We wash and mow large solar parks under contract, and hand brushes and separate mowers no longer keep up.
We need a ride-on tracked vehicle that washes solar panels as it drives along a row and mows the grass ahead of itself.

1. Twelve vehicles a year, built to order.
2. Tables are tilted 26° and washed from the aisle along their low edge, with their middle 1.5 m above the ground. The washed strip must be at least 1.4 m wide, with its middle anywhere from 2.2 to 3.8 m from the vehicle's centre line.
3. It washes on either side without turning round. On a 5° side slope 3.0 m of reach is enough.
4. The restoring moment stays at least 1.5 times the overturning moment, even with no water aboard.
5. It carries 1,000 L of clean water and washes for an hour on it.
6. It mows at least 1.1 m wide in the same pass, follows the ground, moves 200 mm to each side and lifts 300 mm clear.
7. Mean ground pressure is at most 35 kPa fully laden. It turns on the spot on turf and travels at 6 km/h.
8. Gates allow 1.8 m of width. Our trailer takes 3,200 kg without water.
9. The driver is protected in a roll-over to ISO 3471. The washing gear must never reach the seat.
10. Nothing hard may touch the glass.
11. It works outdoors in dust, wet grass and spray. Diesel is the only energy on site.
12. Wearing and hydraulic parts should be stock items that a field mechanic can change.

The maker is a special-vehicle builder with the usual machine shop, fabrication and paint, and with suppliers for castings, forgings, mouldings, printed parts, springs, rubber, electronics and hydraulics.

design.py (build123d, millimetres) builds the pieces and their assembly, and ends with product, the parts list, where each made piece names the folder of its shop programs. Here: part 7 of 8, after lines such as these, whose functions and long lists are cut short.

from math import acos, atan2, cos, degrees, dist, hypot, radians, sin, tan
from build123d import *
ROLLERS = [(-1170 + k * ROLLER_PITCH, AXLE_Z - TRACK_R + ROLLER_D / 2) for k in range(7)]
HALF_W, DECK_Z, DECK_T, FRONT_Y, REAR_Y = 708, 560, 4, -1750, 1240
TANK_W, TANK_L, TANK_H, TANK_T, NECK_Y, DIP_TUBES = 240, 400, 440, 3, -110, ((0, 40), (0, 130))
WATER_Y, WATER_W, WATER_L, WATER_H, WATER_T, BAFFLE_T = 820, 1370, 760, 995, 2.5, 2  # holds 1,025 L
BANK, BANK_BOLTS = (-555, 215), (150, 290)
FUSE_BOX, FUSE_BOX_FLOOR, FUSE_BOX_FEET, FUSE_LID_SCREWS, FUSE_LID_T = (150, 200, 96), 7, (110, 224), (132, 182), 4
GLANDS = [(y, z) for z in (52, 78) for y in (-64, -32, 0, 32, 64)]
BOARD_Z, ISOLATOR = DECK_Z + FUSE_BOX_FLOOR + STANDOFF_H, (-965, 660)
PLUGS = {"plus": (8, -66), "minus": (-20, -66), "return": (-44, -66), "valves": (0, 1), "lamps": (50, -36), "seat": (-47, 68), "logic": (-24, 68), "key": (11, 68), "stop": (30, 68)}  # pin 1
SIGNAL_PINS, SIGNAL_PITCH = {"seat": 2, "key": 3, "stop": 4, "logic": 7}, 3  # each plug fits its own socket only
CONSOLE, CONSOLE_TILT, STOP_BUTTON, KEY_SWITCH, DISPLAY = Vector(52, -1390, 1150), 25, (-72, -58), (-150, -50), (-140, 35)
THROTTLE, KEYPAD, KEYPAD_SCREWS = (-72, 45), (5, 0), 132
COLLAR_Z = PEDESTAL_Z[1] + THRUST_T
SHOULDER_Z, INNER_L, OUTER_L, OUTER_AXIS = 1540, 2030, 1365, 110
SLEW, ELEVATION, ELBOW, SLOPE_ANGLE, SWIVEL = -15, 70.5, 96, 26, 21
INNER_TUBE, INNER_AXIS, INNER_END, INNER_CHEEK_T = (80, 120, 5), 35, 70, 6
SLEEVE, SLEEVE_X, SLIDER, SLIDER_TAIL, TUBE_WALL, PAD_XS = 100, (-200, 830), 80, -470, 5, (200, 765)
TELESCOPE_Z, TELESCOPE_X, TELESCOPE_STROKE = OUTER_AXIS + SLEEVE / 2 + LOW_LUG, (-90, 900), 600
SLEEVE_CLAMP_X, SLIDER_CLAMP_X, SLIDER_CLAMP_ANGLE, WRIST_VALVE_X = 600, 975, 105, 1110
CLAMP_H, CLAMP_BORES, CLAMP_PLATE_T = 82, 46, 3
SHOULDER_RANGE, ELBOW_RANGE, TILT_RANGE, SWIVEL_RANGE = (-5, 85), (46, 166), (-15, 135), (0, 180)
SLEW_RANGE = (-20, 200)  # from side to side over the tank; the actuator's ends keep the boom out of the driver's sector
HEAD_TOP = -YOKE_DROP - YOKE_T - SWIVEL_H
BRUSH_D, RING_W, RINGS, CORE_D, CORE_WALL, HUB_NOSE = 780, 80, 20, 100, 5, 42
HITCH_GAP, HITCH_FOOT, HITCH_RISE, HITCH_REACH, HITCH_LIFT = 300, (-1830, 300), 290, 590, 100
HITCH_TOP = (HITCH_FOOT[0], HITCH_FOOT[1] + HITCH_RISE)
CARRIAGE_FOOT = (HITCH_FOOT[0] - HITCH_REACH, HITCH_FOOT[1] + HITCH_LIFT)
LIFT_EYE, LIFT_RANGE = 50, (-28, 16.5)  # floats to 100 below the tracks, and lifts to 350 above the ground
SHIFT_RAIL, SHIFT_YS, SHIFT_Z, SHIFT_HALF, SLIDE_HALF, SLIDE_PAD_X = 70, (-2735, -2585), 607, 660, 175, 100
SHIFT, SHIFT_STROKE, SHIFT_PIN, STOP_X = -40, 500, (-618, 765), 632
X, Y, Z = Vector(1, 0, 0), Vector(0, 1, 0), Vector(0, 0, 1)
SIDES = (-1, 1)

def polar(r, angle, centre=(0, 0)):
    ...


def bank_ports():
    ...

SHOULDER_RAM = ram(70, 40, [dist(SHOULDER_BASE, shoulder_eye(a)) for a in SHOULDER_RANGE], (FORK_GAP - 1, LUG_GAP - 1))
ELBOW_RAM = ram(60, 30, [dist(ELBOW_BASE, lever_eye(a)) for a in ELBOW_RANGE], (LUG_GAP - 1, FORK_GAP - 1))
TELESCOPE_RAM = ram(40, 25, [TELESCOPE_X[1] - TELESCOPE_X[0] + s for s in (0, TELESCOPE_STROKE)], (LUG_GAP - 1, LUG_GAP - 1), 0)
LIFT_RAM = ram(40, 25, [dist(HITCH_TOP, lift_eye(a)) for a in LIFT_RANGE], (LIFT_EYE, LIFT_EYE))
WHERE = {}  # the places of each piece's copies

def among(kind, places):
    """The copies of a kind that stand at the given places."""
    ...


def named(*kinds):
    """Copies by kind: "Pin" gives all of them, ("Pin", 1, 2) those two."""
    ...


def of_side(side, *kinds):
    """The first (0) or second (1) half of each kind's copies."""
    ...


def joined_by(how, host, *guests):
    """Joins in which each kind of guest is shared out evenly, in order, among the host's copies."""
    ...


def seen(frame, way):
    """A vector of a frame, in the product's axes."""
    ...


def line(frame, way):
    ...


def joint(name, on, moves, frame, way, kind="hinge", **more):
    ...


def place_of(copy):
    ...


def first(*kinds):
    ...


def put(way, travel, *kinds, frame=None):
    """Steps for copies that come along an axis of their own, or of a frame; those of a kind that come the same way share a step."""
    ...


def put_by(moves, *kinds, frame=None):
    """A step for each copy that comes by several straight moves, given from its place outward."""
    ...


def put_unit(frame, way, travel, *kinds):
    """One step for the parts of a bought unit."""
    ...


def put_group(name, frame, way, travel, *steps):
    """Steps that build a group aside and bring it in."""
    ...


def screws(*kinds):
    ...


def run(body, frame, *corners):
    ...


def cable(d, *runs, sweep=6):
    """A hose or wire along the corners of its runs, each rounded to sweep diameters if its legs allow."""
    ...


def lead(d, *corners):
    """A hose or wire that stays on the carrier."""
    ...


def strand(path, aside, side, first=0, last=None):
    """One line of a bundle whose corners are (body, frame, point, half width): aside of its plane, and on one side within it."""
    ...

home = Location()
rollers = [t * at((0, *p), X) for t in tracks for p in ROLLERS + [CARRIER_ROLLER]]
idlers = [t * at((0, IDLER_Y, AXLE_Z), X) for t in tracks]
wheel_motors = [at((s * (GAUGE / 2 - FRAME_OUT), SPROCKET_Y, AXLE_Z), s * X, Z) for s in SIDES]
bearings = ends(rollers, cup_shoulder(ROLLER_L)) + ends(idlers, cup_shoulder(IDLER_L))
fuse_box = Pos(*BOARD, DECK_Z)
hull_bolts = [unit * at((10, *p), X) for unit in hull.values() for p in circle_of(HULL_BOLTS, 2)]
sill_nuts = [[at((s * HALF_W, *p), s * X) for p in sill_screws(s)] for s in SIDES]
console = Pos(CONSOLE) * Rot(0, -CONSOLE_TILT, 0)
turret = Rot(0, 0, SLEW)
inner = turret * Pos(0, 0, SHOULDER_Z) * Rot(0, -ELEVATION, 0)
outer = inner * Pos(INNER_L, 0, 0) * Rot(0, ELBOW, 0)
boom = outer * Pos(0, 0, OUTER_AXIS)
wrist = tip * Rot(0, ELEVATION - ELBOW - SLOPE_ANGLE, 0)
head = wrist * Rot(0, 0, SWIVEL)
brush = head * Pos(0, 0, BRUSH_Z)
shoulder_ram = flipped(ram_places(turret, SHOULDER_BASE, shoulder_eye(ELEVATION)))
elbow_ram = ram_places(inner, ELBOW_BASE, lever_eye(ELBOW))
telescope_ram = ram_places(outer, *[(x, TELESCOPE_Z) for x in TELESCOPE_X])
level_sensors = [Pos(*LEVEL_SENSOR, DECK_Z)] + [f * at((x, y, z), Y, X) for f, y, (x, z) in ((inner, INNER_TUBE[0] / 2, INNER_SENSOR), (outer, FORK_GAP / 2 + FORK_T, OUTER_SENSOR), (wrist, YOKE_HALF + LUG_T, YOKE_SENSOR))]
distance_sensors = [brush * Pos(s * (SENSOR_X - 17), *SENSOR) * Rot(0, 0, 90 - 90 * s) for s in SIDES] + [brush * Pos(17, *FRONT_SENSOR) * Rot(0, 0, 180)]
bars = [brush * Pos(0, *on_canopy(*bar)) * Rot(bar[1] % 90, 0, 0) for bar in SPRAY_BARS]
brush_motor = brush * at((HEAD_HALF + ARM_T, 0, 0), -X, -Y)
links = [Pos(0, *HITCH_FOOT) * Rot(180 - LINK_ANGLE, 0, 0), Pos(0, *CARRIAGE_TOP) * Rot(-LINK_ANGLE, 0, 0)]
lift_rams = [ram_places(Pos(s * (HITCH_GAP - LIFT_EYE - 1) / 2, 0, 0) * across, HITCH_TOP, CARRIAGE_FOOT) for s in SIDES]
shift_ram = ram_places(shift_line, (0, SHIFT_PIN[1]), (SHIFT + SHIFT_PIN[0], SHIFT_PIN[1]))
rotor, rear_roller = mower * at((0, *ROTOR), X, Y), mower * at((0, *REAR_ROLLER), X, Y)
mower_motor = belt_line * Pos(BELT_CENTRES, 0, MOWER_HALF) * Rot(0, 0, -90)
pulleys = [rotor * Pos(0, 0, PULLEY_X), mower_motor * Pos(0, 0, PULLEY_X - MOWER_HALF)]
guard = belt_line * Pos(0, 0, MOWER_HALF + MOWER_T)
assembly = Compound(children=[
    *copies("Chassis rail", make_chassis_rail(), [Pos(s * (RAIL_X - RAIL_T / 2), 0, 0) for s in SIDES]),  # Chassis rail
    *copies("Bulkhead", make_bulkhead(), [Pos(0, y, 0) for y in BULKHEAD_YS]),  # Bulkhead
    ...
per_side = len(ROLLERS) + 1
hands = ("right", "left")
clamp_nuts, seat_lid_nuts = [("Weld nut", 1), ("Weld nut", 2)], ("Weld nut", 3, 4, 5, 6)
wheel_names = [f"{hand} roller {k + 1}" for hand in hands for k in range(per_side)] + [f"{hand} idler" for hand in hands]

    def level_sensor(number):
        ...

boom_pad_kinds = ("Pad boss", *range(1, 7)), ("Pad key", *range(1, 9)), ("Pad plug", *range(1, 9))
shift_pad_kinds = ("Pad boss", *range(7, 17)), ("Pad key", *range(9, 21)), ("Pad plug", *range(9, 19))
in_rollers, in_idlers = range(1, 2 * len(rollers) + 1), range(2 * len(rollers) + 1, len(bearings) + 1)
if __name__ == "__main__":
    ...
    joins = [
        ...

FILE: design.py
        *joined_by("weld", "Post rib", ("Bulkhead", 2), ("Bulkhead", 3), ("Hoop post", 2)), *joined_by("weld", ("Hoop post", 2), ("Bulkhead", 2)), *joined_by("weld", "Shear wall", "Wall rib"),
        *joined_by("weld", "Hoop beam", ("Hoop post", 1), ("Chassis rail", 1), "Deck"), *joined_by("weld", ("Hoop post", 1), "Right sill"),
        *joined_by("crimp", "Right sill", among("Sill nut", sill_nuts[0])), *joined_by("crimp", "Left sill", among("Sill nut", sill_nuts[1])),
        *joined_by("clamp", "Battery", "Minus clamp", "Plus clamp"),
        *joined_by("weld", "Nose plate", "Hitch cheek"), *joined_by("weld", "Stick stand", "Stick plate"), *joined_by("weld", "Console stand", "Console"),
        *joined_by("weld", "Track plate", "Guide bar", "Fork rib"), *[j for n in range(4) for j in joined_by("weld", ("Track plate", n + 1), *of_side(n // 2, "Track top", "Abutment", "Front frame web", "Rear frame web"))],
        *joined_by("weld", ("Track top", 1, 3), "Front frame web"), *joined_by("weld", ("Track top", 2, 4), "Rear frame web"),
        *joined_by("weld", ("Track plate", 2, 3), "Motor plate", "Motor rib", "Outrigger"), *joined_by("weld", "Motor plate", "Motor rib"), *joined_by("weld", "Outrigger", "Outrigger flange"),
        *joined_by("weld", ("Outrigger", 1, 3), ("Fork rib", 3, 4, 5, 6)), *joined_by("weld", "Idler disc", "Idler hub", "Idler rim"), *joined_by("weld", "Idler bridge", "Idler arm"),
        *joined_by("press", "Track roller", *[(kind, *in_rollers) for kind in ("Bearing cup", "Shaft seal")]), *joined_by("press", "Roller axle", ("Bearing cone", *in_rollers)),
        *joined_by("press", "Idler hub", *[(kind, *in_idlers) for kind in ("Bearing cup", "Shaft seal")]), *joined_by("press", "Idler axle", ("Bearing cone", *in_idlers)),
        *joined_by("weld", ("Tank wall", 1, 2), *of_side(0, "Tank base", "Tank lid")), *joined_by("weld", ("Tank wall", 1), ("Tank wall", 2)), *joined_by("weld", ("Tank wall", 3), *of_side(1, "Tank base", "Tank lid")),
        *joined_by("weld", "Oil wall", ("Tank wall", 3), "Suction spigot", *of_side(1, "Tank base", "Tank lid")), *joined_by("weld", "Tank lid", "Tank neck", "Dip tube"), *joined_by("press", "Tank neck", "Tank cap"),
        *joined_by("weld", ("Tank wall", 3), "Filter pad"), *joined_by("weld", "Tank base", "Drain socket"),
        *joined_by("weld", "Water wall", "Water base", "Water lid", "Water tie"), *[j for n in (1, 2) for j in joined_by("weld", ("Water wall", n), "Water baffle")], *joined_by("weld", "Water tie", ("Water baffle", 3, 1)),
        *joined_by("weld", ("Water wall", 1), ("Water wall", 2)), *joined_by("weld", "Water base", "Water outlet", "Water baffle"),
        *joined_by("weld", "Water lid", "Water neck"), *joined_by("press", "Water neck", "Water cap"),
        *joined_by("weld", "Cowl front", "Left corner", "Right corner", "Dash", "Grab rail", "Grab bar"), *joined_by("weld", "Dash", "Grab bar", "Dash stay"),
        *joined_by("weld", "Hood shell", "Hood front", "Hood back"), *joined_by("weld", "Locker shell", "Locker front"), *joined_by("weld", "Box shell", "Box front", "Box back"), *joined_by("press", "Box shell", "Hatch nut"), *joined_by("press", "Hood shell", "Hood nut"),
        *joined_by("weld", "Seat box", ("Seat box side", 1), ("Seat box side", 2), seat_lid_nuts), *joined_by("weld", "Roll hoop", "Beacon stalk", "Hoop sleeve"), *joined_by("press", "Hoop post", "Post plug"),
        *joined_by("snap", "Console", "Stop button", "Key switch", "Gauge", "Throttle dial"), *joined_by("snap", ("Seat box side", 1), "Isolator"),  # each is held by its own ring nut behind the panel
        *joined_by("weld", "Pedestal", "Pedestal flange", "Pedestal gusset"), *joined_by("weld", "Pedestal flange", "Pedestal gusset"), *joined_by("press", "Pedestal", "Slew bush"),
        *joined_by("weld", "Turret base", "Kingpost", "Turret cheek", "Turret web"), *joined_by("weld", "Turret cheek", "Turret web", "Hose guide"),
        *joined_by("weld", "Inner boom", "Boom cap", "Inner cheek", "Shoulder lug", "Elbow lug"), *joined_by("weld", "Boom boss", "Inner cheek"), *joined_by("press", "Boom boss", "Boom bush"),
        *joined_by("weld", "Sleeve", "Outer cheek", "Low lug", clamp_nuts[0], boom_pad_kinds[0]), *joined_by("press", "Sleeve", boom_pad_kinds[1]), *joined_by("weld", "Slider", "Slider plate", "High lug", clamp_nuts[1]),
        *joined_by("crimp", "Inner boom", ("Tube nut", 1, 2), "Level sensor nut"), *joined_by("crimp", "Slider", ("Tube nut", 3, 4)), *joined_by("crimp", "Carrier beam", ("Tube nut", 5, 6)), *joined_by("crimp", ("Shift rail", 1), "Stop nut"),
        *joined_by("weld", "Yoke base", "Yoke cheek", "Swivel stop"), *joined_by("press", "Tilt shaft", "Yoke dowel"), *joined_by("weld", "Carrier beam", "Head plate", "Hanger"), *joined_by("weld", "Head beam", "Hanger", "Bearing arm", "Motor arm"),
        *joined_by("weld", "Cross rod", "Hanger", "Stay"), *joined_by("press", "Cross rod", "Rod plug"), *joined_by("weld", "Bearing arm", *of_side(0, "Arm rib", "Stay")), *joined_by("weld", "Motor arm", *of_side(1, "Arm rib", "Stay")), 
        *joined_by("weld", "Canopy", "Canopy end", "Sensor fin", "Rear fin", "Bar lug"), *joined_by("weld", "Canopy end", "End rib"), *joined_by("weld", "Stay", "Lever tie"), *joined_by("weld", "Arm rib", "Lever tie"),
        *joined_by("weld", "Spray bar", "Bar plug"), *joined_by("weld", "Brush core", "Core key", "Core plug"),
        *joined_by("weld", "Link arm", "Link web", "Long boss", "Short boss"), *joined_by("press", "Long boss", ("Hitch bush", 1, 2, 5, 6)), *joined_by("press", "Short boss", ("Hitch bush", 3, 4, 7, 8)),
        *joined_by("weld", ("Carriage cheek", 1), "Shift sleeve"), *joined_by("weld", ("Carriage cheek", 2), "Shift sleeve"), *joined_by("weld", ("Shift sleeve", 1), "Trunnion plate"),
        *joined_by("press", "Shift sleeve", shift_pad_kinds[1]), *joined_by("weld", ("Shift sleeve", 1), ("Pad boss", *range(7, 11))), *joined_by("weld", ("Shift sleeve", 2), ("Pad boss", *range(11, 17))),
        *joined_by("weld", "Shift rail", "Rail cap"), *joined_by("weld", ("Shift rail", 1), "Shift post"), *joined_by("weld", ("Shift post", 1), ("Post foot", 1)), *joined_by("weld", "Shift stop", ("Post foot", 2)), *joined_by("weld", "Mower shell", "Plain side", "Drive side", "Rail bracket", "Counter blade"),
        *joined_by("weld", "Plain side", ("Side cap", 1)), *joined_by("weld", "Drive side", ("Side cap", 2)),
        *joined_by("weld", "Skid", "Skid sole"), *joined_by("weld", "Rotor tube", "Rotor stub", "Drive stub", "Hammer lug", "Balance weight"), *joined_by("weld", "Roller tube", "Roller stub"), *joined_by("weld", "Guard lid", "Guard rim"),
    ]

    def ram_joints(name, on, to, barrel, rod, sizes):
        """The swing and stroke of a cylinder, and the pin at its rod's eye; the linkage sets the swing, and 30 each way only bounds it"""
        out = (rod.position - barrel.position).length - 60 - sizes[1][2]
        return [joint(f"{name} swing", on, f"{name} barrel", barrel, Y, range=[-30, 30]), joint(f"{name} stroke", f"{name} barrel", f"{name} rod", barrel, X, "slide", range=[-out, sizes[0][2] - out])], {"between": [f"{name} rod", to], **line(rod, Y)}

    rams = [ram_joints("shoulder", "turret", "inner boom", *shoulder_ram, SHOULDER_RAM), ram_joints("elbow", "inner boom", "outer boom", *elbow_ram, ELBOW_RAM)]
    rams += [ram_joints("telescope", "outer boom", "slider", *telescope_ram, TELESCOPE_RAM)]
    rams += [ram_joints(f"{hand} lift", "frame", "carriage", *places, LIFT_RAM) for hand, places in zip(hands, lift_rams)]
    shift_range = [s * SHIFT_STROKE / 2 - SHIFT for s in SIDES]
    rams += [([joint("shift stroke", "carriage", "shift rod", Pos(shift_ram[0].position), X, "slide", range=shift_range)], {"between": ["shift rod", "mower"], **line(shift_ram[1], Y)})]
    joints = [
        *[joint(f"{hand} track", "frame", f"{hand} sprocket", Pos(motor.position), X) for hand, motor in zip(hands, wheel_motors)],
        *[joint(name, "frame", name, place, Z) for name, place in zip(wheel_names, rollers + idlers)],
        joint("slew", "frame", "turret", Pos(0, 0, COLLAR_Z), Z, range=[a - SLEW for a in SLEW_RANGE]),
        joint("shoulder", "turret", "inner boom", inner, -Y, range=[a - ELEVATION for a in SHOULDER_RANGE]),
        joint("elbow", "inner boom", "outer boom", outer, Y, range=[a - ELBOW for a in ELBOW_RANGE]),
        joint("telescope", "outer boom", "slider", boom * Pos(PAD_XS[1], 0, 0), X, "slide", range=[0, TELESCOPE_STROKE]),
        joint("tilt", "slider", "wrist", wrist, Y, range=[ELBOW + SLOPE_ANGLE - ELEVATION - a for a in TILT_RANGE[::-1]]),
        joint("swivel", "wrist", "head", head * Pos(0, 0, HEAD_TOP), Z, range=[a - SWIVEL for a in SWIVEL_RANGE]),
        joint("brush", "head", "brush", brush, X),
        joint("mower lift", "frame", "lower link", Pos(0, *HITCH_FOOT), -X, range=list(LIFT_RANGE)),
        joint("carriage", "lower link", "carriage", Pos(0, *CARRIAGE_FOOT), X, range=list(LIFT_RANGE)),
        joint("upper link", "frame", "upper link", Pos(0, *HITCH_TOP), -X, range=list(LIFT_RANGE)),
        joint("mower shift", "carriage", "mower", Pos(0, SHIFT_YS[0], SHIFT_Z), X, "slide", range=shift_range),
        joint("rotor", "mower", "rotor", rotor, Z),
        joint("mower motor", "mower", "drive pulley", pulleys[1], Z),
        joint("rear roller", "mower", "rear roller", rear_roller, Z),
        *[joint(f"hammer {k + 1}", "rotor", f"hammer {k + 1}", place, Z, slack=True) for k, place in enumerate(WHERE["Hammer"])],
        *[j for pair, _ in rams for j in pair],
    ]

    def pin_in(pin, number, keeper, travel):
        return put(Z, travel, (pin, number)) + put_by((35 * X, 60 * Z), ("Pin keeper", keeper)) + screws(("Keeper bolt", keeper))

    def boom_pin_in(number):
        return put(Z, 150, ("Boom pin", number)) + put_by((45 * X, 60 * Z), ("Boom keeper", number)) + screws(("Keeper bolt", 11 + number))

    def bearings_in(k):
        return [step for n in (2 * k + 1, 2 * k + 2) for step in put(Z, 40, ("Bearing shim", n)) + put_unit(bearings[n - 1], Z, 40, ("Bearing cone", n), ("Bearing cup", n)) + put(Z, 20, ("Shaft seal", n), ("Axle collar", n))]

    def level_sensor_on(number):
        sensor, its_screws = level_sensor(number)
        return put(Z, 30, sensor) + screws(its_screws)

    def track_unit(k, hand):
        mine, out = lambda *kinds: of_side(k, *kinds), (2 * k - 1) * X
        idler = put_group(
            f"{hand} idler", home, -Y, 760, first(*mine("Idler hub")), put(Z, 80, *mine("Idler disc", "Idler rim")), put(Z, 140, *mine("Idler axle")), bearings_in(len(rollers) + k),
            put_group(f"{hand} idler yoke", home, Y, 230, first(*mine("Idler bridge")), put(-Y, 30, *mine("Idler arm"))), screws(*mine("Idler bolt", "Tensioner")))
        running = [step for n in range(k * per_side, (k + 1) * per_side) for step in put_group(
            wheel_names[n], home, Z if n % per_side == len(ROLLERS) else -Z, 130, first(("Track roller", n + 1)), put(Z, 160, ("Roller axle", n + 1)), bearings_in(n))]
        return put_group(
            f"{hand} track unit", home, out, 60, first(*mine("Track top")), put(-Z, 220, *mine("Track plate", "Abutment", "Front frame web", "Rear frame web")), put(-Y, 340, *mine("Guide bar")), put(X, 20, *mine("Fork rib")), put(-out, 40, *mine("Motor plate", "Motor rib", "Outrigger", "Outrigger flange"), frame=home),
            idler, put(Z, 50, *mine("Tensioner bolt")), running, screws(*mine("Axle bolt")), put(out, 20, *mine("Grease cover")), screws(*mine("Grease cover screw")),
            put_unit(home, out, 170, *mine("Track motor", "Track hub")), screws(*mine("Track motor bolt")), put(Z, 120, *mine("Sprocket")), screws(*mine("Sprocket bolt")),
            [{"put": named(*mine("Track")), "in_place": "wound"}],  # the endless track is levered on with the idler let back
        ) + put(Z, 70, *mine("Outrigger bolt"))

    def one_by_one(way, travel, kind):
        return [step for copy in named(kind) for step in [{"put": [copy], "from": seen(place_of(copy), way), "travel": travel}]]

    def tank(k, name, walls):
        return put_group(
            name, home, Z, 60, first(*of_side(k, "Tank base")), walls, put(Z, 20, *of_side(k, "Tank lid", "Tank neck")),
            put(Z, 20, *of_side(k, "Drain socket")), put(Z, TANK_H, *of_side(k, "Dip tube")), put(Z, 320, *of_side(k, "Tank cap")), screws(*of_side(k, "Drain plug")))

    def link(k, name):
        return put_group(
            name, links[k], Y * (1 - 2 * k), 140, first(*of_side(k, "Link web")), put(X, 20, ("Link arm", 2 * k + 2)), put(-X, 20, ("Link arm", 2 * k + 1)),
            put(Z, 220, *of_side(k, "Long boss", "Short boss")), put(Z, 45, *of_side(k, "Hitch bush")), put(Z, 15, ("Grease nipple", 2 * k + 4, 2 * k + 5)))

    def flange_bearing(size, number, screw, *bolts):
        return put_unit(place_of(f"{size} insert-{number}"), Z, 60, (f"{size} flange unit", number), (f"{size} insert", number)) + screws(*bolts, ("Insert screw", screw))

    def nuts_inside(frame, axis, drop, *kinds):
        """Nuts beside a rotor come up from below, in toward its axis and on to their bolts."""
        ahead = Vector(seen(frame, Y))
        return [{"put": [nut], "path": [seen(place, 22 * Z), seen(frame, Y * (60 if (place.position - axis.position).dot(ahead) > 0 else -60)), seen(frame, -drop * Z)]} for nut in named(*kinds) for place in [place_of(nut)]]

    def from_below(kind, inward, drop):
        """A painted grille goes up into its welded cover and forward on to the wall."""
        return put_by((inward, -drop * Z), kind, frame=home)

    chassis = (
        first("Deck") + put(-Z, 60, "Chassis rail", "Left sill", "Right sill") + put(-Z, 400, "Bulkhead") + put(-Z, 140, "Rail doubler") + put(-Z, 200, "Nose beam") + put(-Z, 20, "Belly lug") + put(Z, 120, "Hoop post") + put(-Z, 400, "Post rib") + put(-Z, 100, "Hoop beam", "Deck bearer") + put(-Y, 30, "Nose plate", "Hitch cheek") + put(Y, 30, "Tail plate")
        + put(Z, 40, "Column bed", "Engine bearer", "Rest bearer", "Battery stop", "Hood upstand", "Locker upstand", "Stick stand", "Stick plate", "Console stand", frame=home) + put(-Y, 70, "Shear wall", "Wall rib") + put(Z, 130, "Console")
        + put(Z, 130, "Post sleeve") + put(Z, 20, "Chassis nut", "Sill nut", "Loom grommet", "Deck grommet", "Post grommet", ("Small grommet", 2)))
    column = (
        put_group("pedestal", home, Z, 150, first("Pedestal"), put(-Z, 140, "Pedestal flange"), put(X, 40, "Pedestal gusset"), put(Z, 70, "Slew bush"), put(Z, 15, ("Grease nipple", 1))) + screws("Pedestal bolt")
        + put_group("turret", home, Z, 650, first("Turret base"), put(-Z, 30, "Kingpost"), put(Z, 30, "Turret cheek"), put(-X, 100, "Turret web", "Hose guide"), put(X, 20, "Kingpost key"))
        + put_unit(home, -Z, 400, "Slew actuator", "Slew pinion") + put(Z, 200, "Actuator bolt") + put(-Z, 200, "End washer") + screws("Kingpost bolt"))
    power = (
        put_by((60 * X, -420 * Z), "Service block", "Water pump", "Water strainer", "Horn") + put(Z, 80, among("Hull bolt", hull_bolts)) + put(Z, 120, ("Hull bolt", len(hull_bolts) + 1)) + screws("Accumulator", "Engine mount", "Earth bolt")
        + put_group(
            "power unit", home, Z, 200, first("Engine"), put(Y, 60, "Track pump"), screws("Pump bolt"), put(Y, 60, "Mower pump"), put(-Z, 120, "Pump rest"), screws(("Stack bolt", 1, 2)), put(Y, 120, "Gear pump"),
            screws(("Stack bolt", 3, 4)), put(Z, 40, "Air filter", "Silencer"), screws("Can bolt"))
        + screws("Engine bolt", "Rest bolt") + put(-Y, 70, "Cooler") + screws("Cooler bolt") + tank(0, "fuel tank", one_by_one(Z, TANK_H + 20, ("Tank wall", 1, 2)))
        + tank(1, "oil tank", put(Z, TANK_H + 20, ("Tank wall", 3), "Oil wall") + put(Z, 20, "Suction spigot", "Filter pad"))
        + put_group(
            "water tank", home, Z, 80, first("Water base"), put(-Z, 20, "Water outlet"), one_by_one(Z, WATER_H + 20, "Water wall"), put(Z, WATER_H, "Water baffle", "Water tie"), put(Z, 20, "Water lid", "Water neck"), put(Z, 40, "Water cap"))
        + screws("Tank bolt") + put(X, 30, "Pressure filter", "Return filter") + screws("Filter bolt") + level_sensor_on(1)
        + put(Z, 40, "Valve bank", "Battery", "Controller", "Fuse box") + put(Z, 30, "Battery strap") + put(Z, 210, "Strap screw") + screws("Bank bolt", "Controller screw", "Fuse box screw", "Standoff")
        + put(Z, 100, "Relay board") + screws("Board screw") + put(Z, 20, "Fuse lid") + screws("Fuse lid screw"))
    carriage = put_group(
        "carriage", home, Z, 130, first("Shift sleeve"), put(-X, 50, ("Carriage cheek", 1)), put(X, 50, ("Carriage cheek", 2)), put(Z, 120, "Trunnion plate"),
        put(Z, 15, shift_pad_kinds[0]),
        put_group("front rail", home, -X, 830, first(("Shift rail", 1)), put(-X, 30, ("Rail cap", 1)), put(X, 30, ("Rail cap", 2)), put(Z, 130, "Shift post"), put(-Z, 20, ("Post foot", 1)), put(Z, 25, "Stop nut")),
        put_group("rear rail", home, -X, 830, first(("Shift rail", 2)), put(-X, 30, ("Rail cap", 3)), put(X, 30, ("Rail cap", 4))),
        put(X, 830, "Shift pad", "Shift shim"), put(Z, 30, shift_pad_kinds[1]), put(Z, 20, shift_pad_kinds[2], "Pad adjuster", ("Grease nipple", 8, 9)),
        put_group("shift stop", home, -Y, 20, first("Shift stop"), put(-Z, 20, ("Post foot", 2), frame=home)), screws("Stop screw"), put_unit(home, Z, 100, "Shift barrel", "Shift rod"), screws("Trunnion bolt"), pin_in("Post pin", 1, 7, 110))
    flail = put_group(
        "rotor", home, -Z, 330, first("Rotor tube"), put(Z, 30, "Rotor stub", "Drive stub"), put(X, 40, "Hammer lug", "Balance weight"), put(X, 60, "Hammer"), put_by((92 * Z, 130 * X), "Hammer bolt"), put_by((22 * Z, 130 * X), "Hammer nut"))
    front = (
        link(0, "lower link") + pin_in("Hitch pin", 1, 8, 350) + link(1, "upper link")
        + [step for k, ram in enumerate(lift_rams) for step in put_unit(home, -Y, 120, ("Lift barrel", k + 1), ("Lift rod", k + 1))] + pin_in("Hitch pin", 2, 9, 350)
        + put_group(
            "mower", home, -Y, 200, first("Mower shell"), put(-X, 20, "Plain side"), put(X, 20, "Drive side"), put(Z, 40, "Side cap", "Rail bracket"), put(-Z, 340, "Counter blade"), flail,
            *[flange_bearing("Large", k + 1, k + 4, *of_side(k, "Large flange bolt")) for k in (0, 1)], nuts_inside(home, rotor, 330, "Large flange nut"),
            put_group("rear roller", home, -Z, 130, first("Roller tube"), put(Z, 30, "Roller stub")), put(-X, 60, ("Roller plate", 1)), put(X, 60, ("Roller plate", 2)), screws("Roller plate bolt"),
            *[flange_bearing("Small", k + 2, k + 2, *of_side(k, "Small flange bolt")) for k in (0, 1)],
            put_unit(home, -X, 110, "Mower motor", "Mower shaft"), [{"put": named("Nut plate"), "path": [seen(mower_motor, -25 * Z), seen(mower_motor, 150 * Y)]}], put(Z, 50, "Mower motor bolt"),
            put(X, 15, "Rotor key"), put(Z, 50, "Pulley"), screws("Pulley screw"),
            [{"put": named("Belt"), "in_place": "wound"}],  # the endless belt is lifted over the flanges with the motor slid in
            screws("Guard post"),
            [step for k, hand in enumerate(hands) for step in put_group(f"{hand} skid", home, SIDES[k] * X, 70, first(("Skid sole", k + 1)), put(Z, 90, ("Skid", k + 1)))],
            screws("Skid bolt"), put(Z, 20, "Skid nut"), put_group("belt guard", guard, Z, 110, first("Guard lid"), put(-Z, 20, "Guard rim")), screws("Guard screw"),
            put(Z, 40, "Flap"), screws("Flap screw"), put(-Y, 20, "Curtain", "Curtain strip"), screws("Curtain screw"), put(Z, 12, "Flap nut"), carriage, screws("Rail bolt", "Post screw"))
        + pin_in("Hitch pin", 3, 10, 350) + pin_in("Hitch pin", 4, 11, 350))
    covers = (
        put_group(
            "cowl", home, Z, 760, first("Cowl front"), put(X, 30, "Left corner"), put(-X, 30, "Right corner"), put(Z, 30, "Grab rail"), put(Y, 70, "Grab bar"), put(Y, 30, "Dash", "Dash stay"),
            from_below("Cowl grille", 10 * Y, 700), from_below("Vent grille", 12 * Y, 620), screws("Cowl grille screw"), [step for k in (1, 2) for step in put_unit(home, -Y, 90, ("Headlamp", k), ("Headlamp lens", k))],
            screws("Headlamp screw", "Reflector", "Reflector nut")) + screws("Cowl screw", "Dash screw")
        + put_group("hood", home, Z, 700, first("Hood shell"), put(Z, 20, "Hood nut"), put(-Y, 20, "Hood front"), put(Y, 20, "Hood back"), from_below("Hood grille", 10 * Y, 720), screws("Hood grille screw")) + screws("Hood screw")
        + put(Z, 20, "Hood lid", "Hood door") + screws("Hood knob")
        + put_group("locker", home, Z, 640, first("Locker shell"), put(-Y, 20, "Locker front"), put(Z, 30, "Locker grille"), screws("Locker grille screw")) + screws("Locker screw")
        + put_group(
            "rear box", home, Z, 1160, first("Box shell"), put(Z, 20, "Hatch nut"), put(-Y, 20, "Box front"), put(Y, 20, "Box back"), from_below("Box grille", 10 * Y, 1130), screws("Box grille screw"), put(Z, 90, "Hatch"), screws("Hatch knob"))
        + screws("Box screw"))
    station = (
        put_group("seat box", home, Z, 230, first("Seat box"), put(Z, 230, "Seat box side"), put(Z, 20, seat_lid_nuts)) + screws("Seat box screw") + put(Z, 80, "Isolator") + put(Z, 60, "Minus clamp", "Plus clamp")
        + put_group("seat", home, Z, 60, first("Seat lid"), put(Z, 20, ("Small grommet", 1)), put(Z, 30, "Seat"), screws("Seat bolt")) + screws("Seat lid bolt")
        + put(Z, 80, "Joystick", "Stop button", "Key switch", "Gauge", "Throttle dial", "Keypad", "Post plug") + screws("Joystick screw", "Keypad screw")
        + put_group(
            "roll hoop", home, -Y, 40, first("Roll hoop"), put(X, 20, "Beacon stalk"), put(Z, 90, "Hoop sleeve"), [step for k in range(1, 5) for step in put_unit(home, Z, 70, ("Work lamp", k), ("Work lamp lens", k))], screws("Lamp nut"),
            put_unit(home, Z, 60, "Beacon base", "Beacon lens"), screws("Beacon screw"))
        + put(Z, 230, "Hoop bolt") + screws("Hoop nut"))
    washing_head = put_group(
        "head", wrist, -Z, 170, first("Carrier beam"), put(Z, 20, "Head plate"), put(-X, 100, ("Hanger", 2), ("Hanger", 1)), put(X, 100, ("Hanger", 3), ("Hanger", 4)), put(-Z, 70, "Head beam"), put(Z, 1450, "Cross rod"),
        put(-X, 80, "Bearing arm", ("Stay", 1), ("Arm rib", 1), ("Lever tie", 1), frame=head), put(X, 80, "Motor arm", ("Stay", 2), ("Arm rib", 2), ("Lever tie", 2), frame=head), put(Z, 20, "Rod plug", ("Tube nut", 5, 6)),
        put_group("yoke", head, Z, 30, first("Yoke base"), put(Z, 20, "Yoke cheek"), put(-Z, 20, "Swivel stop"), put_unit(wrist, -Z, 30, "Swivel drive", "Swivel ring"), screws("Swivel bolt")), screws("Ring bolt"),
        put(Z, 30, "Water valve"), put(Z, 60, ("Selector bolt", 3, 4)),
        put_group(
            "canopy", head, -Z, 620, first("Canopy"), put(-X, 20, ("Canopy end", 1)), put(X, 20, ("Canopy end", 2)), put(-Y, 30, "Sensor fin"), put(Y, 30, "Rear fin"),
            put(Z, 30, "Bar lug"), put(Z, 20, "End rib"), put(X, 25, "Distance sensor"), screws("Sensor screw")), screws("Canopy bolt", "Canopy nut"),
        [step for k, way in enumerate((-Y, Y - Z)) for step in put_group(f"spray bar {k + 1}", bars[k], way.normalized(), 300, first(("Spray bar", k + 1)), put(Z, 20, *of_side(k, "Bar plug")))], screws("Bar screw", "Nozzle", "Hose tail"),
        put_group(
            "brush", head, -Z, 520, first("Brush core"), put(X, 20, "Core key"), put(Z, 40, "Core plug"),
            [{"put": [ring], "from": seen(head, X), "travel": (RINGS - k) * RING_W + 60} for k, ring in enumerate(named("Brush ring"))], put(Z, 40, "Core disc", "Core hub"), screws("Hub bolt")),
        put(Z, 130, "Brush stub"), put_unit(brush_motor, -Z, 70, "Brush motor", "Brush shaft"), screws("Brush motor bolt", "Hub screw"), flange_bearing("Small", 1, 1, "Brush flange bolt"), nuts_inside(head, brush, 480, "Brush motor nut", "Brush flange nut"),
        put(Z, 20, "Front skirt", "Rear skirt", "Skirt strip"), screws("Skirt screw"))
    arm = (
        put_group(
            "inner boom", inner, X, 200, first("Inner boom"), put(-X, 20, "Boom cap"), put(-Y, 20, ("Inner cheek", 1, 3), frame=inner), put(Y, 20, ("Inner cheek", 2, 4), frame=inner), put(Z, 110, "Boom boss"), put(Z, 20, "Shoulder lug", "Elbow lug"),
            put(Z, 45, "Boom bush"), put(Z, 20, ("Grease nipple", 2, 3), ("Tube nut", 1, 2), "Level sensor nut"), level_sensor_on(2), screws("Hose post"), put(-Y, 80, "Hose cover"), screws("Hose cover screw"))
        + boom_pin_in(1) + put_unit(shoulder_ram[0], Z, 160, "Shoulder barrel", "Shoulder rod") + pin_in("Fork pin", 1, 1, 150) + pin_in("Lug pin", 1, 3, 90)
        + put_group(
            "outer boom", inner, X, 220, first("Sleeve"), put(-Y, 20, ("Outer cheek", 1)), put(Y, 20, ("Outer cheek", 2)), put(Z, 20, "Low lug", clamp_nuts[0], boom_pad_kinds[0]),
            put_group("slider", boom, X, 1320, first("Slider"), put(X, 20, "Slider plate"), put(Z, 20, "High lug", clamp_nuts[1], ("Tube nut", 3, 4))),
            put(-X, 1320, *of_side(1, "Wear pad", "Pad shim")), put(-X, 760, *of_side(0, "Wear pad", "Pad shim")), put(Z, 30, *boom_pad_kinds[1:], "Sleeve cover"), screws("Sleeve cover screw"),
            level_sensor_on(3), put_unit(outer, Z, 90, "Telescope barrel", "Telescope rod"), pin_in("Lug pin", 3, 5, 90), pin_in("Lug pin", 4, 6, 90),
            put_unit(boom, X, 30, "Tilt actuator", "Tilt shaft"), screws("Tilt foot bolt"), put(Z, 30, "Hose clamp", "Clamp plate", "Selector valve"), put(Z, 90, "Clamp bolt", ("Selector bolt", 1, 2)))
        + boom_pin_in(2) + put_unit(elbow_ram[0], Z, 130, "Elbow barrel", "Elbow rod") + pin_in("Lug pin", 2, 4, 90) + pin_in("Fork pin", 2, 2, 150) + washing_head
        + put(Z, 150, "Yoke shim", frame=wrist) + screws("Yoke dowel", "Yoke cap", "Yoke bolt") + level_sensor_on(4))
    order = chassis + track_unit(0, "right") + track_unit(1, "left") + column + power + front + covers + station + arm + put(-Z, 40, "Belly panel") + screws("Belly screw")

    # The boom's bundle, from the side locker to the head. It curls round the front of the column, with slack for the whole slew,
    # and hangs between the clamps on sleeve and slider with slack for the whole stroke. Its loop behind the turret swings clear of the inner hoop post and its bolts.
    under_cover, by_sleeve, by_slider = -INNER_TUBE[0] / 2 - 35, -SLEEVE / 2 - CLAMP_BORES, -SLIDER / 2 - CLAMP_BORES
    below_clamp, above_clamp = [polar(r, SLIDER_CLAMP_ANGLE, (SLIDER_CLAMP_X, 0)) for r in (-300, 300)]
    curl = [((-555, 91.5, 710), 180, 20), ((-555, 91.5, 950), 180, 20), ((-295, 70, 950), 175, 15), ((-340, -410, 700), 180, 15), ((110, -420, 700), 180, 15)]  # corner, twist, half width

    trunk = [
        *[("frame", Pos(p) * Rot(0, 0, twist), (0, 0, 0), half) for p, twist, half in curl], ("turret", turret * Pos(-215, -70, 1050) * Rot(0, 0, -50), (0, 0, 0), 15), ("turret", turret, (-145, 25, 1350), 15),
        ("turret", turret, (-385, -55, 1510), 15), ("turret", turret, (-350, -75, 1775), 15), ("turret", turret, (-70, -75, 1770), 18),
        ("inner boom", inner, (440, under_cover, INNER_AXIS), 26), ("inner boom", inner, (1620, under_cover, INNER_AXIS), 26), ("inner boom", inner, (2180, -115, 215), 15),
        ("outer boom", boom, (50, -115, 225), 15), ("outer boom", boom, (445, by_sleeve, 0), 26), ("outer boom", boom, (800, by_sleeve, 0), 26),
        ("outer boom", boom, (850, -375, -480), 15), ("slider", boom, (1135, -350, -390), 15),
        ("slider", boom, (below_clamp[0], by_slider, below_clamp[1]), 26), ("slider", boom, (above_clamp[0], by_slider, above_clamp[1]), 26), ("slider", boom, (1190, -55, 470), 15),
        ("wrist", wrist, (315, -15, 170), 15), ("wrist", wrist, (235, 0, -325), 15),
    ]
    to_guide, to_shoulder, to_elbow, to_loop = 7, 10, 13, 19  # corners of the trunk

    def up_boom(d, aside, side, last, *end, start=()):
        return cable(d, *start, strand(trunk, aside, side, 3 if start else 0, last), *end, sweep=400 / d)

    def from_bank(k, *corners):
        x, y = bank_ports()[k]
        return [run("frame", home, (BANK[0] + x, BANK[1] + y, DECK_Z + 150), (BANK[0] + x, BANK[1] + y, corners[0][2]), *corners)]

    def from_board(d, plug, pin, gland, *runs):
        """A lead from a pin of the relay board, out through a gland of its box."""
        (x, y), (gland_y, z), wall = PLUGS[plug], GLANDS[gland], -FUSE_BOX[0] / 2
        x += pin * SIGNAL_PITCH
        return cable(d, run("frame", fuse_box, (x, y, BOARD_Z + 2 - DECK_Z), (x, y, z), (wall + 16, gland_y, z), (wall - 80, gland_y, z)), *runs)

    def to(*corners):
        return run("frame", home, *corners)

    def socket(body, sensor, side, reach=45):
        """The way into a socket of a level sensor."""
        return run(body, level_sensors[sensor], (0, side * (32 + reach), 14), (0, side * 32, 14))

    def to_sensor(k, junction, *corners):
        """A distance sensor's lead from the water valve's junction box; it is tied to beam and canopy, and stays above the transducer."""
        return cable(6, run("head", head, (junction, -128, -354), (junction, -175, -354), *corners), run("head", distance_sensors[k], (-45, 0, 0), (-12, 0, 0)))

    # Supply: battery 12 V 74 Ah behind an isolator in the minus line, charged by the alternator with 60 A. The starter has its own lead;
    # all else passes a 50 A fuse on the pole, leads of 10 mm2 and screw terminals on the relay board, which lies in a sealed box:
    #   logic, 12 V, 3 A fuse, on with the key (off, run, start): the controller, which feeds joysticks, keypad, throttle, gauge and sensors
    #   valves, 12 V, 25 A fuse, 20 A in full work: the controller's output stages, through two relays in series. The stop button drops both,
    #     the seat switch the first and the controller the second; it tries them one by one at each start, and won't run on a welded contact
    #   lamps, 12 V, 20 A fuse, 14 A, switched by the controller and off while cranking: four work lamps, beacon, two headlamps
    # Earth: minus pole, isolator, engine, and from there a strap of 25 mm2 to the chassis, through which the lamps return.
    # Controls: left stick travel and steering, its rollers mower lift and shift, a button the horn; right stick slew and shoulder, its rollers elbow and telescope,
    #   or with the trigger tilt and swivel; keypad flail, float, brush, water, spray bar, head control and lamps; dial engine speed
    # Outputs of the controller, 2.5 A each; with the two to the relay board, 35 of its 40 are used:
    #   pump loom: both track pumps and the mower pump, and the engine's start relay, throttle and fuel solenoid
    #   bank loom: slew, shoulder, elbow, telescope, wrist and brush sections
    #   service loom: mower lift and float, side shift, track brakes (released only under current), the water pump, and the horn, which also sounds in reverse and for the moment limiter
    #   boom cable: the selector for tilt or swivel, and the water valve of the spray bars
    # Sensors, on the bus: slew angle (service loom); slope of deck, inner boom and outer boom, and telescope stroke (bank loom); slope of the yoke, swivel angle
    #   and three distances to the glass (boom cable). From them the controller keeps the head at its distance and out of a zone round seat and hoop, and lets
    #   the boom cross the tank only above 75 degrees.
    # Moment limiter: it counts the tank as empty, the bristles as full, and the mower as floating and shifted toward the boom. It stops every outward move where the restoring
    #   moment falls to 1.5 times the boom's: with the brush 4.2 m out on the level, 3.6 m on a side slope of 3 degrees, 3.3 m on 5 and 2.7 m on 10. If the ground steepens
    #   beyond that, it warns and stops the tracks until the boom is drawn in; over 10 degrees the boom moves only inward.
    # Oil: closed circuits of 320 bar for the tracks (reliefs 350) and 280 bar for the mower; 180 bar, 40 L/min from the gear pump for the rest.
    #   Each motor drains into its pump's case, and each of the two cases by a hose of its own through the cooler to the tank.
    # Hoses are drawn without their end fittings and ties, and slide in their guides; the thick ones on the boom are DN12 in a burst sleeve
    cables = [
        up_boom(26, -15.5, 1, None, run("head", head, (584, -180, -231), (975, -60, -310), (985, -10, -560), (1040, 380, -540), (1000, 400, -830), (983, -20, -810), (983, -20, -1042))),  # brush, feed, with slack for the swivel
        up_boom(26, -15.5, -1, None, run("head", head, (560, -110, -235), (1005, -40, -285), (1015, 10, -530), (1075, 410, -510), (1030, 435, -860), (983, 20, -840), (983, 20, -1042))),  # brush, return
        up_boom(12, 21.7, 1, to_loop - 1, run("slider", boom, (1092, -62, -300), (1092, -62, -44)), start=from_bank(2, (-345, 75, 1005))),  # wrist
        up_boom(12, 9.3, 1, to_loop - 1, run("slider", boom, (1128, -62, -330), (1128, -62, -44)), start=from_bank(3, (-345, 120, 800))),  # wrist
        up_boom(16, 19.5, -1, None, run("head", head, (185, -171, -372), (-60, -62, -372), (-180, -62, -372)), start=[to((-279, 310, 430), (-279, 258, 430), (-345, 261, 800), (-320, 60, 900))]),  # water
        up_boom(8, 7.5, -1, to_loop, run("slider", boom, (1092, -170, -60), (1092, -170, 0), (1092, -128, 0)), start=[to((-325, -865, 626), (-325, -865, 690), (-264, -925, 689), (-263, -935, 483), (-101, -886, 477), (-116, 269, 481), (-210, 278, 516), (-230, 276, 860), (-300, 40, 900))]),  # boom cable
        up_boom(12, 0, 1.7, to_elbow, run("telescope barrel", telescope_ram[0], (74, -165, 0), (74, -62, 0)), start=from_bank(4, (-290, 110, 900))),  # telescope, out
        up_boom(12, 0, -1.7, to_elbow, run("telescope barrel", telescope_ram[0], (106, -185, 0), (106, -62, 0)), start=from_bank(5, (-310, 110, 850))),  # telescope, in
        up_boom(14, -42, 1, to_shoulder, run("inner boom", inner, (520, -100, 110), (900, -110, 130)), run("elbow barrel", elbow_ram[0], (74, -160, 0), (74, -72, 0)), start=from_bank(6, (-250, 160, 930))),  # elbow, out
        up_boom(14, -42, -1, to_shoulder, run("inner boom", inner, (520, -118, 110), (900, -128, 130)), run("elbow barrel", elbow_ram[0], (106, -185, 0), (106, -72, 0)), start=from_bank(7, (-255, 160, 890))),  # elbow, in
        up_boom(16, -42, 0, to_shoulder, run("turret", turret, (260, -130, 1935), (570, -80, 1890)), run("shoulder barrel", shoulder_ram[0], (690, 0, 290), (578, 0, 130), (578, 0, 57)), start=from_bank(8, (-240, 200, 970))),  # shoulder, down
        up_boom(16, 35, 0, to_guide, run("turret", turret, (-40, 130, 1420), (250, 130, 1380)), run("shoulder barrel", shoulder_ram[0], (70, 0, 170), (70, 0, 57)), start=from_bank(9, (-340, 200, 900))),  # shoulder, up
        cable(10, run("slider", boom, (1092, -62, 44), (1092, -62, 130), (1300, -45, 160), (1365, -35, 140), (1365, -35, 84))),  # tilt
        cable(10, run("slider", boom, (1128, -62, 44), (1128, -62, 105), (1280, 20, 150), (1365, 35, 140), (1365, 35, 84))),  # tilt
        cable(10, run("slider", boom, (1180, -62, 18), (1230, -62, 18), (1290, -150, 90)), run("wrist", wrist, (170, -129, 19), (189, 162, -112), (140, 305, -190), (140, 305, -253), (140, 235, -253))),  # swivel
        cable(10, run("slider", boom, (1180, -62, -18), (1225, -62, -18), (1290, -165, 60)), run("wrist", wrist, (150, -136, -1), (153, 190, -129), (110, 295, -190), (110, 295, -253), (110, 235, -253))),  # swivel
        cable(8, run("slider", boom, (1128, -128, 0), (1128, -175, 0), (1130, -120, 380)), run("wrist", wrist, (300, 20, 150), (262, 28, -280)), run("head", head, (150, -230, -330), (-232, -200, -354), (-232, -128, -354)), sweep=30),  # head cable
        to_sensor(0, -276, (-330, -110, -450), (-340, 80, -470), (-350, 150, -600), (-380, 340, -705), (-420, 480, -890), (-440, 545, -965)),
        to_sensor(1, -268, (-200, -150, -450), (-100, 80, -470), (100, 70, -575), (350, 150, -600), (380, 340, -705), (420, 480, -890), (440, 545, -965)),
        to_sensor(2, -260, (-190, -165, -470), (-100, -125, -590), (560, -125, -590), (880, -120, -575), (880, -330, -790), (866, -515, -1040), (810, -508, -1070), (150, -508, -1080)),
        cable(12, run("head", head, (-232, -62, -398), (-232, -62, -480), (-120, -100, -575), (560, -100, -575), (640, -190, -555)), run("head", bars[0], (670, -130, 10), (770, -130, 0), (770, -55.6, 0))),  # upper spray bar
        cable(12, run("head", head, (-268, -62, -398), (-268, -62, -500), (-150, -82, -580), (600, -82, -580), (820, -100, -570), (825, -220, -575), (825, -330, -680), (820, -450, -830), (805, -520, -980)), run("head", bars[1], (770, -130, 90), (770, -130, 0), (770, -55.6, 0))),  # lower spray bar
        cable(6, to((-440, 179, 620), (-420, 179, 620), (-415, 170, 680), (-330, 150, 670), (-230, -150, 600), (-100, -290, 590), (130, -250, 600)), socket("frame", 0, 1, 28)),  # sensor bus, from the bank loom to the deck
        cable(6, socket("frame", 0, -1, 35)[::-1], to((120, -372, 600), (20, -370, 760)), strand(trunk, 22, 1.9, 5, to_guide), run("turret", turret, (-105, 60, 1560)), run("inner boom", inner, (120, 54, 115)), socket("inner boom", 1, -1), sweep=20),  # on to the inner boom
        cable(6, socket("inner boom", 1, 1)[::-1], run("inner boom", inner, (520, 48, -30), (640, 45, 35), (1650, 45, 35), (1880, 110, 0), (INNER_L, 110, 0)),
              run("outer boom", outer, (0, 280, 0), (-110, 280, -90), (-110, 76, -90)), socket("outer boom", 2, 1, 20), sweep=10),  # to the outer boom, in a loop on the elbow's axis that only twists
        cable(6, socket("outer boom", 2, -1, 170)[::-1], run("telescope barrel", telescope_ram[0], (75, 0, 90), (75, 0, 46))),  # to the telescope's stroke sensor
        cable(6, run("slider", boom, (1128, -128, 8), (1128, -160, 8), (1150, -90, 150), (1250, 110, 120)), socket("wrist", 3, -1, 110), sweep=10),  # from the boom cable to the yoke
        cable(6, socket("wrist", 3, 1, 30)[::-1], run("wrist", wrist, (0, 150, -195), (135, 125, -185), (135, -125, -190), (125, -215, -205), (125, -215, -253), (125, -164, -253))),  # on to the swivel's encoder
        lead(24, (300, -910, 710), (300, -910, 259), (-190, -910, 269), (-190, 500, 265), (-190, 926, 180), (-315, 926, 180)),  # right track motor
        lead(24, (300, -865, 710), (300, -865, 265), (-160, -865, 265), (-160, 926, 260), (-315, 926, 260)),  # right track motor
        lead(24, (300, -810, 710), (300, -810, 330), (160, -600, 265), (160, 926, 260), (315, 926, 260)),  # left track motor
        lead(24, (300, -765, 710), (300, -765, 360), (190, -560, 265), (190, 500, 265), (190, 926, 180), (315, 926, 180)),  # left track motor
        cable(26, run("frame", home, (300, -645, 710), (300, -645, 400), (0, -645, 350), (-100, -1200, 330), (-255, -1600, 420), (-255, -1980, 420)), run("carriage", home, (-330, -2120, 740), (804, -2291, 762), (732, -2092, 525)), run("mower", mower_motor, (20, 295, -180), (20, 67, -180)), sweep=12),  # mower motor
        cable(26, run("frame", home, (300, -600, 710), (300, -600, 400), (-30, -600, 350), (-135, -1200, 330), (-290, -1600, 420), (-290, -2000, 420)), run("carriage", home, (-365, -2130, 755), (840, -2350, 780), (720, -2095, 650)), run("mower", mower_motor, (-20, 310, -180), (-20, 67, -180)), sweep=12),  # mower motor
        cable(12, run("frame", home, (-274, -795, 435), (-274, -1100, 435), (-80, -1600, 440), (-80, -1800, 430)), run("right lift barrel", lift_rams[0][0], (70, 0, 130), (70, 0, 42))),  # mower down
        cable(12, run("frame", home, (-274, -795, 400), (-274, -1100, 400), (-80, -1600, 400), (-80, -1900, 390)), run("right lift barrel", lift_rams[0][0], (291, 0, 110), (291, 0, 42))),  # mower up
        cable(12, run("frame", home, (-234, -795, 435), (-234, -1085, 435), (63, -1617, 365), (98, -1793, 393)), run("left lift barrel", lift_rams[1][0], (70, 0, 130), (70, 0, 42))),  # mower down
        cable(12, run("frame", home, (-234, -795, 400), (-234, -1080, 400), (80, -1600, 400), (80, -1900, 390)), run("left lift barrel", lift_rams[1][0], (291, 0, 110), (291, 0, 42))),  # mower up
        cable(12, run("frame", home, (-194, -795, 435), (-194, -1060, 435), (-252, -1721, 483), (-263, -1720, 661), (-58, -1860, 665)), run("carriage", home, (-56, -2401, 773), (-110, -2620, 830), (-110, -2715, 830))),  # side shift
        cable(12, run("frame", home, (-194, -795, 400), (-194, -1017, 400), (-243, -1722, 471), (-244, -1718, 672), (-34, -1852, 661)), run("carriage", home, (-33, -2402, 775), (-85, -2620, 830), (-85, -2715, 830))),  # side shift
        cable(10, run("carriage", home, (-125, -2735, 830), (-160, -2735, 830), (-205, -2735, 850), (-275, -2735, 850), (-275, -2735, 807))),  # check valve to rod side
        cable(10, run("carriage", home, (-70, -2735, 835), (30, -2735, 835), (170, -2735, 805), (270, -2735, 845), (335, -2735, 845), (335, -2735, 807))),  # check valve to piston side
        lead(48, (494, -345, 625), (494, -570, 625)),  # suction
        lead(22, (518, -490, 740), (595, -490, 740), (595, -650, 790), (446, -650, 790)),  # mower pump, charge
        lead(22, (518, -610, 690), (610, -610, 690), (610, -840, 770), (465, -840, 770)),  # track pump, charge
        lead(12, (-335, 972, 220), (335, 972, 220)),  # case drain, right track motor to left
        lead(12, (335, 955, 165), (183, 955, 165), (201, 741, 284), (207, -490, 303), (234, -697, 328), (255, -721, 641), (390, -740, 650), (390, -740, 720)),  # case drain, track motors to pumps
        cable(12, run("frame", home, (400, -600, 720), (400, -600, 650), (250, -530, 630), (250, -530, 390), (-65, -570, 350), (-170, -1200, 330), (-318, -1600, 400), (-318, -2020, 400)), run("carriage", home, (-395, -2140, 735), (830, -2285, 674), (764, -2141, 540)), run("mower", mower_motor, (0, 230, -120), (0, 53, -120)), sweep=25),  # case drain, mower motor
        lead(22, (300, -490, 710), (300, -490, 465), (235, -330, 465), (235, 310, 465), (290, 320, 760), (400, 300, 1130), (502, 210, 1130), (502, 210, 990)),  # gear pump to pressure filter
        lead(22, (502, 160, 990), (502, 160, 1085), (370, 230, 1085), (300, 270, 830), (100, 330, 800), (-535, 323, 800), (-535, 323, 710)),  # pressure filter to valve bank
        lead(22, (-575, 323, 710), (-575, 323, 850), (-215, 360, 850), (330, 370, 850), (560, 340, 1110), (618, 210, 1110), (618, 210, 990)),  # valve bank to return filter
        lead(22, (618, 160, 990), (618, 160, 1130), (560, 40, 1130), (560, 40, 1040)),  # return filter to tank
        lead(12, (-575, 287, 710), (-575, 287, 810), (-320, 287, 800), (-320, 275, 510), (-250, 255, 470), (-200, 200, 470), (-220, 130, 520), (-300, 150, 520), (-300, 150, 455)),  # slew
        lead(12, (-535, 287, 710), (-535, 287, 770), (-260, 270, 770), (-255, 262, 510), (130, 260, 470), (150, 150, 500), (300, 150, 520), (300, 150, 455)),  # slew
        lead(12, (-274, -645, 435), (-274, -400, 435), (-199, -299, 476), (-197, 252, 473), (-283, 359, 601), (-401, 360, 660), (-510, 360, 660)),  # service block, feed
        lead(12, (-234, -645, 435), (-234, -400, 435), (-182, -299, 458), (-180, 270, 455), (-260, 345, 600), (-395, 342, 682), (-510, 342, 682)),  # service block, return
        lead(12, (-194, -645, 435), (-194, -618, 435), (-102, -400, 318), (-118, 281, 319), (-26, 385, 430), (-96, 385, 430)),  # water pump motor
        lead(12, (-194, -645, 400), (-194, -560, 400), (-100, -400, 300), (-100, 280, 300), (-20, 415, 430), (-96, 415, 430)),  # water pump motor
        lead(10, (-274, -645, 400), (-274, -560, 400), (-230, -300, 270), (-220, 740, 250), (-270, 880, 220), (-335, 880, 220)),  # right brake
        lead(10, (-234, -645, 400), (-234, -540, 400), (120, -300, 290), (120, 740, 300), (270, 880, 220), (335, 880, 220)),  # left brake
        lead(24, (-150, 660, 510), (-150, 660, 400), (-30, 900, 400), (-30, 1166, 440), (-134, 1166, 440)),  # water tank to strainer
        lead(20, (-266, 1166, 440), (-335, 1166, 440), (-335, 960, 440), (-279, 620, 430), (-279, 490, 430)),  # strainer to water pump
        lead(10, (-560, -150, 1040), (-560, -150, 1085), (-425, -150, 1085), (-420, -150, 900), (-385, -200, 660), (-370, -425, 590), (60, -425, 590), (130, -360, 620), (200, -380, 620), (190, -1000, 620), (190, -1240, 900), (235, -1240, 900)),  # fuel
        lead(10, (-560, -60, 1040), (-560, -60, 1085), (-425, -100, 1085), (-420, -110, 900), (-375, -170, 660), (-355, -410, 605), (45, -410, 605), (115, -345, 645), (185, -370, 645), (170, -1000, 645), (170, -1270, 940), (235, -1270, 940)),  # fuel return
        lead(28, (600, -1545, 1110), (600, -1450, 1110), (495, -1400, 1040)),  # coolant, hot
        lead(28, (600, -1545, 620), (600, -1440, 620), (620, -1400, 840), (520, -1400, 840)),  # coolant, cold
        lead(18, (400, -800, 900), (400, -800, 958), (264, -866, 962), (154, -999, 698), (166, -1449, 620), (220, -1491, 620), (220, -1545, 620)),  # track pump's case drain to cooler
        lead(18, (400, -590, 900), (400, -590, 975), (250, -600, 950), (170, -850, 900), (148, -1010, 735), (146, -1270, 700), (160, -1440, 790), (220, -1558, 790), (220, -1558, 636)),  # mower pump's case drain to a tee on the cooler's inlet
        lead(22, (220, -1545, 1110), (220, -1450, 1110), (165, -1100, 1180), (165, -600, 1100), (220, -460, 690), (380, -330, 690), (400, -100, 1120), (560, -50, 1120), (560, -50, 1040)),  # cooler to tank
        lead(10, (-170, -1003, 744), (-170, -960, 744), (-235, -948, 640), (-235, -948, 515), (208, -909, 510), (221, -881, 626), (649, -899, 620), (660, -1200, 780), (597, -1200, 780)),  # starter
        lead(10, (-394, -1003, 744), (-394, -965, 744), (-375, -965, 665), (-430, -965, 665)),  # minus pole to isolator
        lead(10, (-430, -970, 655), (-330, -975, 655), (-251, -956, 650), (-250, -953, 503), (243, -900, 500), (241, -920, 680), (340, -931, 680), (340, -980, 680)),  # isolator to engine earth
        lead(10, (245, -1025, 629), (245, -1095, 640), (245, -1125, 577), (245, -1192, 577)),  # earth strap, from an engine bolt across its rubber mount to the chassis
        from_board(7, "plus", 0, 5, to((-140, -900, 745), (-125, -1035, 748), (-155, -1035, 748))),
        from_board(7, "minus", 0, 1, to((-190, -880, 690), (-330, -955, 690), (-385, -958, 656), (-430, -959, 656))),
        from_board(6, "valves", 0, 7, to((-230, -800, 660), (-325, -888, 660), (-325, -888, 626))),
        from_board(6, "return", 0, 0, to((-200, -840, 660), (-330, -905, 690), (-405, -888, 690), (-405, -888, 626))),
        from_board(7, "logic", 3, 3, to((-270, -750, 680), (-345, -865, 680), (-345, -865, 626))),
        from_board(5, "seat", 0.5, 4, to((-200, -760, 720), (-420, -720, 700), (-430, -830, 755), (-340, -800, 745), (-282, -920, 720), (-282, -920, 804))),  # with slack to lift the lid and reach its plug
        from_board(6, "stop", 1.5, 8, to((-180, -800, 641), (-239, -929, 629), (-233, -919, 496), (63, -1097, 482), (52, -1397, 480), (52, -1397, 950), (-25, -1397, 950), (0, -1448, 985)), run("frame", console, (*STOP_BUTTON, -100), (*STOP_BUTTON, -43))),
        from_board(6, "key", 1, 9, to((-195, -780, 630), (-234, -917, 631), (-237, -915, 470), (35, -1110, 460), (52, -1390, 480), (52, -1390, 950), (-30, -1390, 950)), run("frame", console, (*KEY_SWITCH, -100), (*KEY_SWITCH, -43))),
        cable(6, to((-345, -888, 626), (-345, -888, 670), (-269, -942, 670), (-268, -940, 460), (25, -1120, 450), (60, -1395, 480), (72, -1395, 1000)), run("frame", console, (KEYPAD[0], -5, -50), (KEYPAD[0], -5, -18))),  # keypad
        cable(6, run("frame", console, (KEYPAD[0], 5, -18), (KEYPAD[0], 5, -50)), to((60, -1383, 950), (-20, -1383, 950)), run("frame", console, (*DISPLAY, -100), (*DISPLAY, -43))),  # on to the gauge
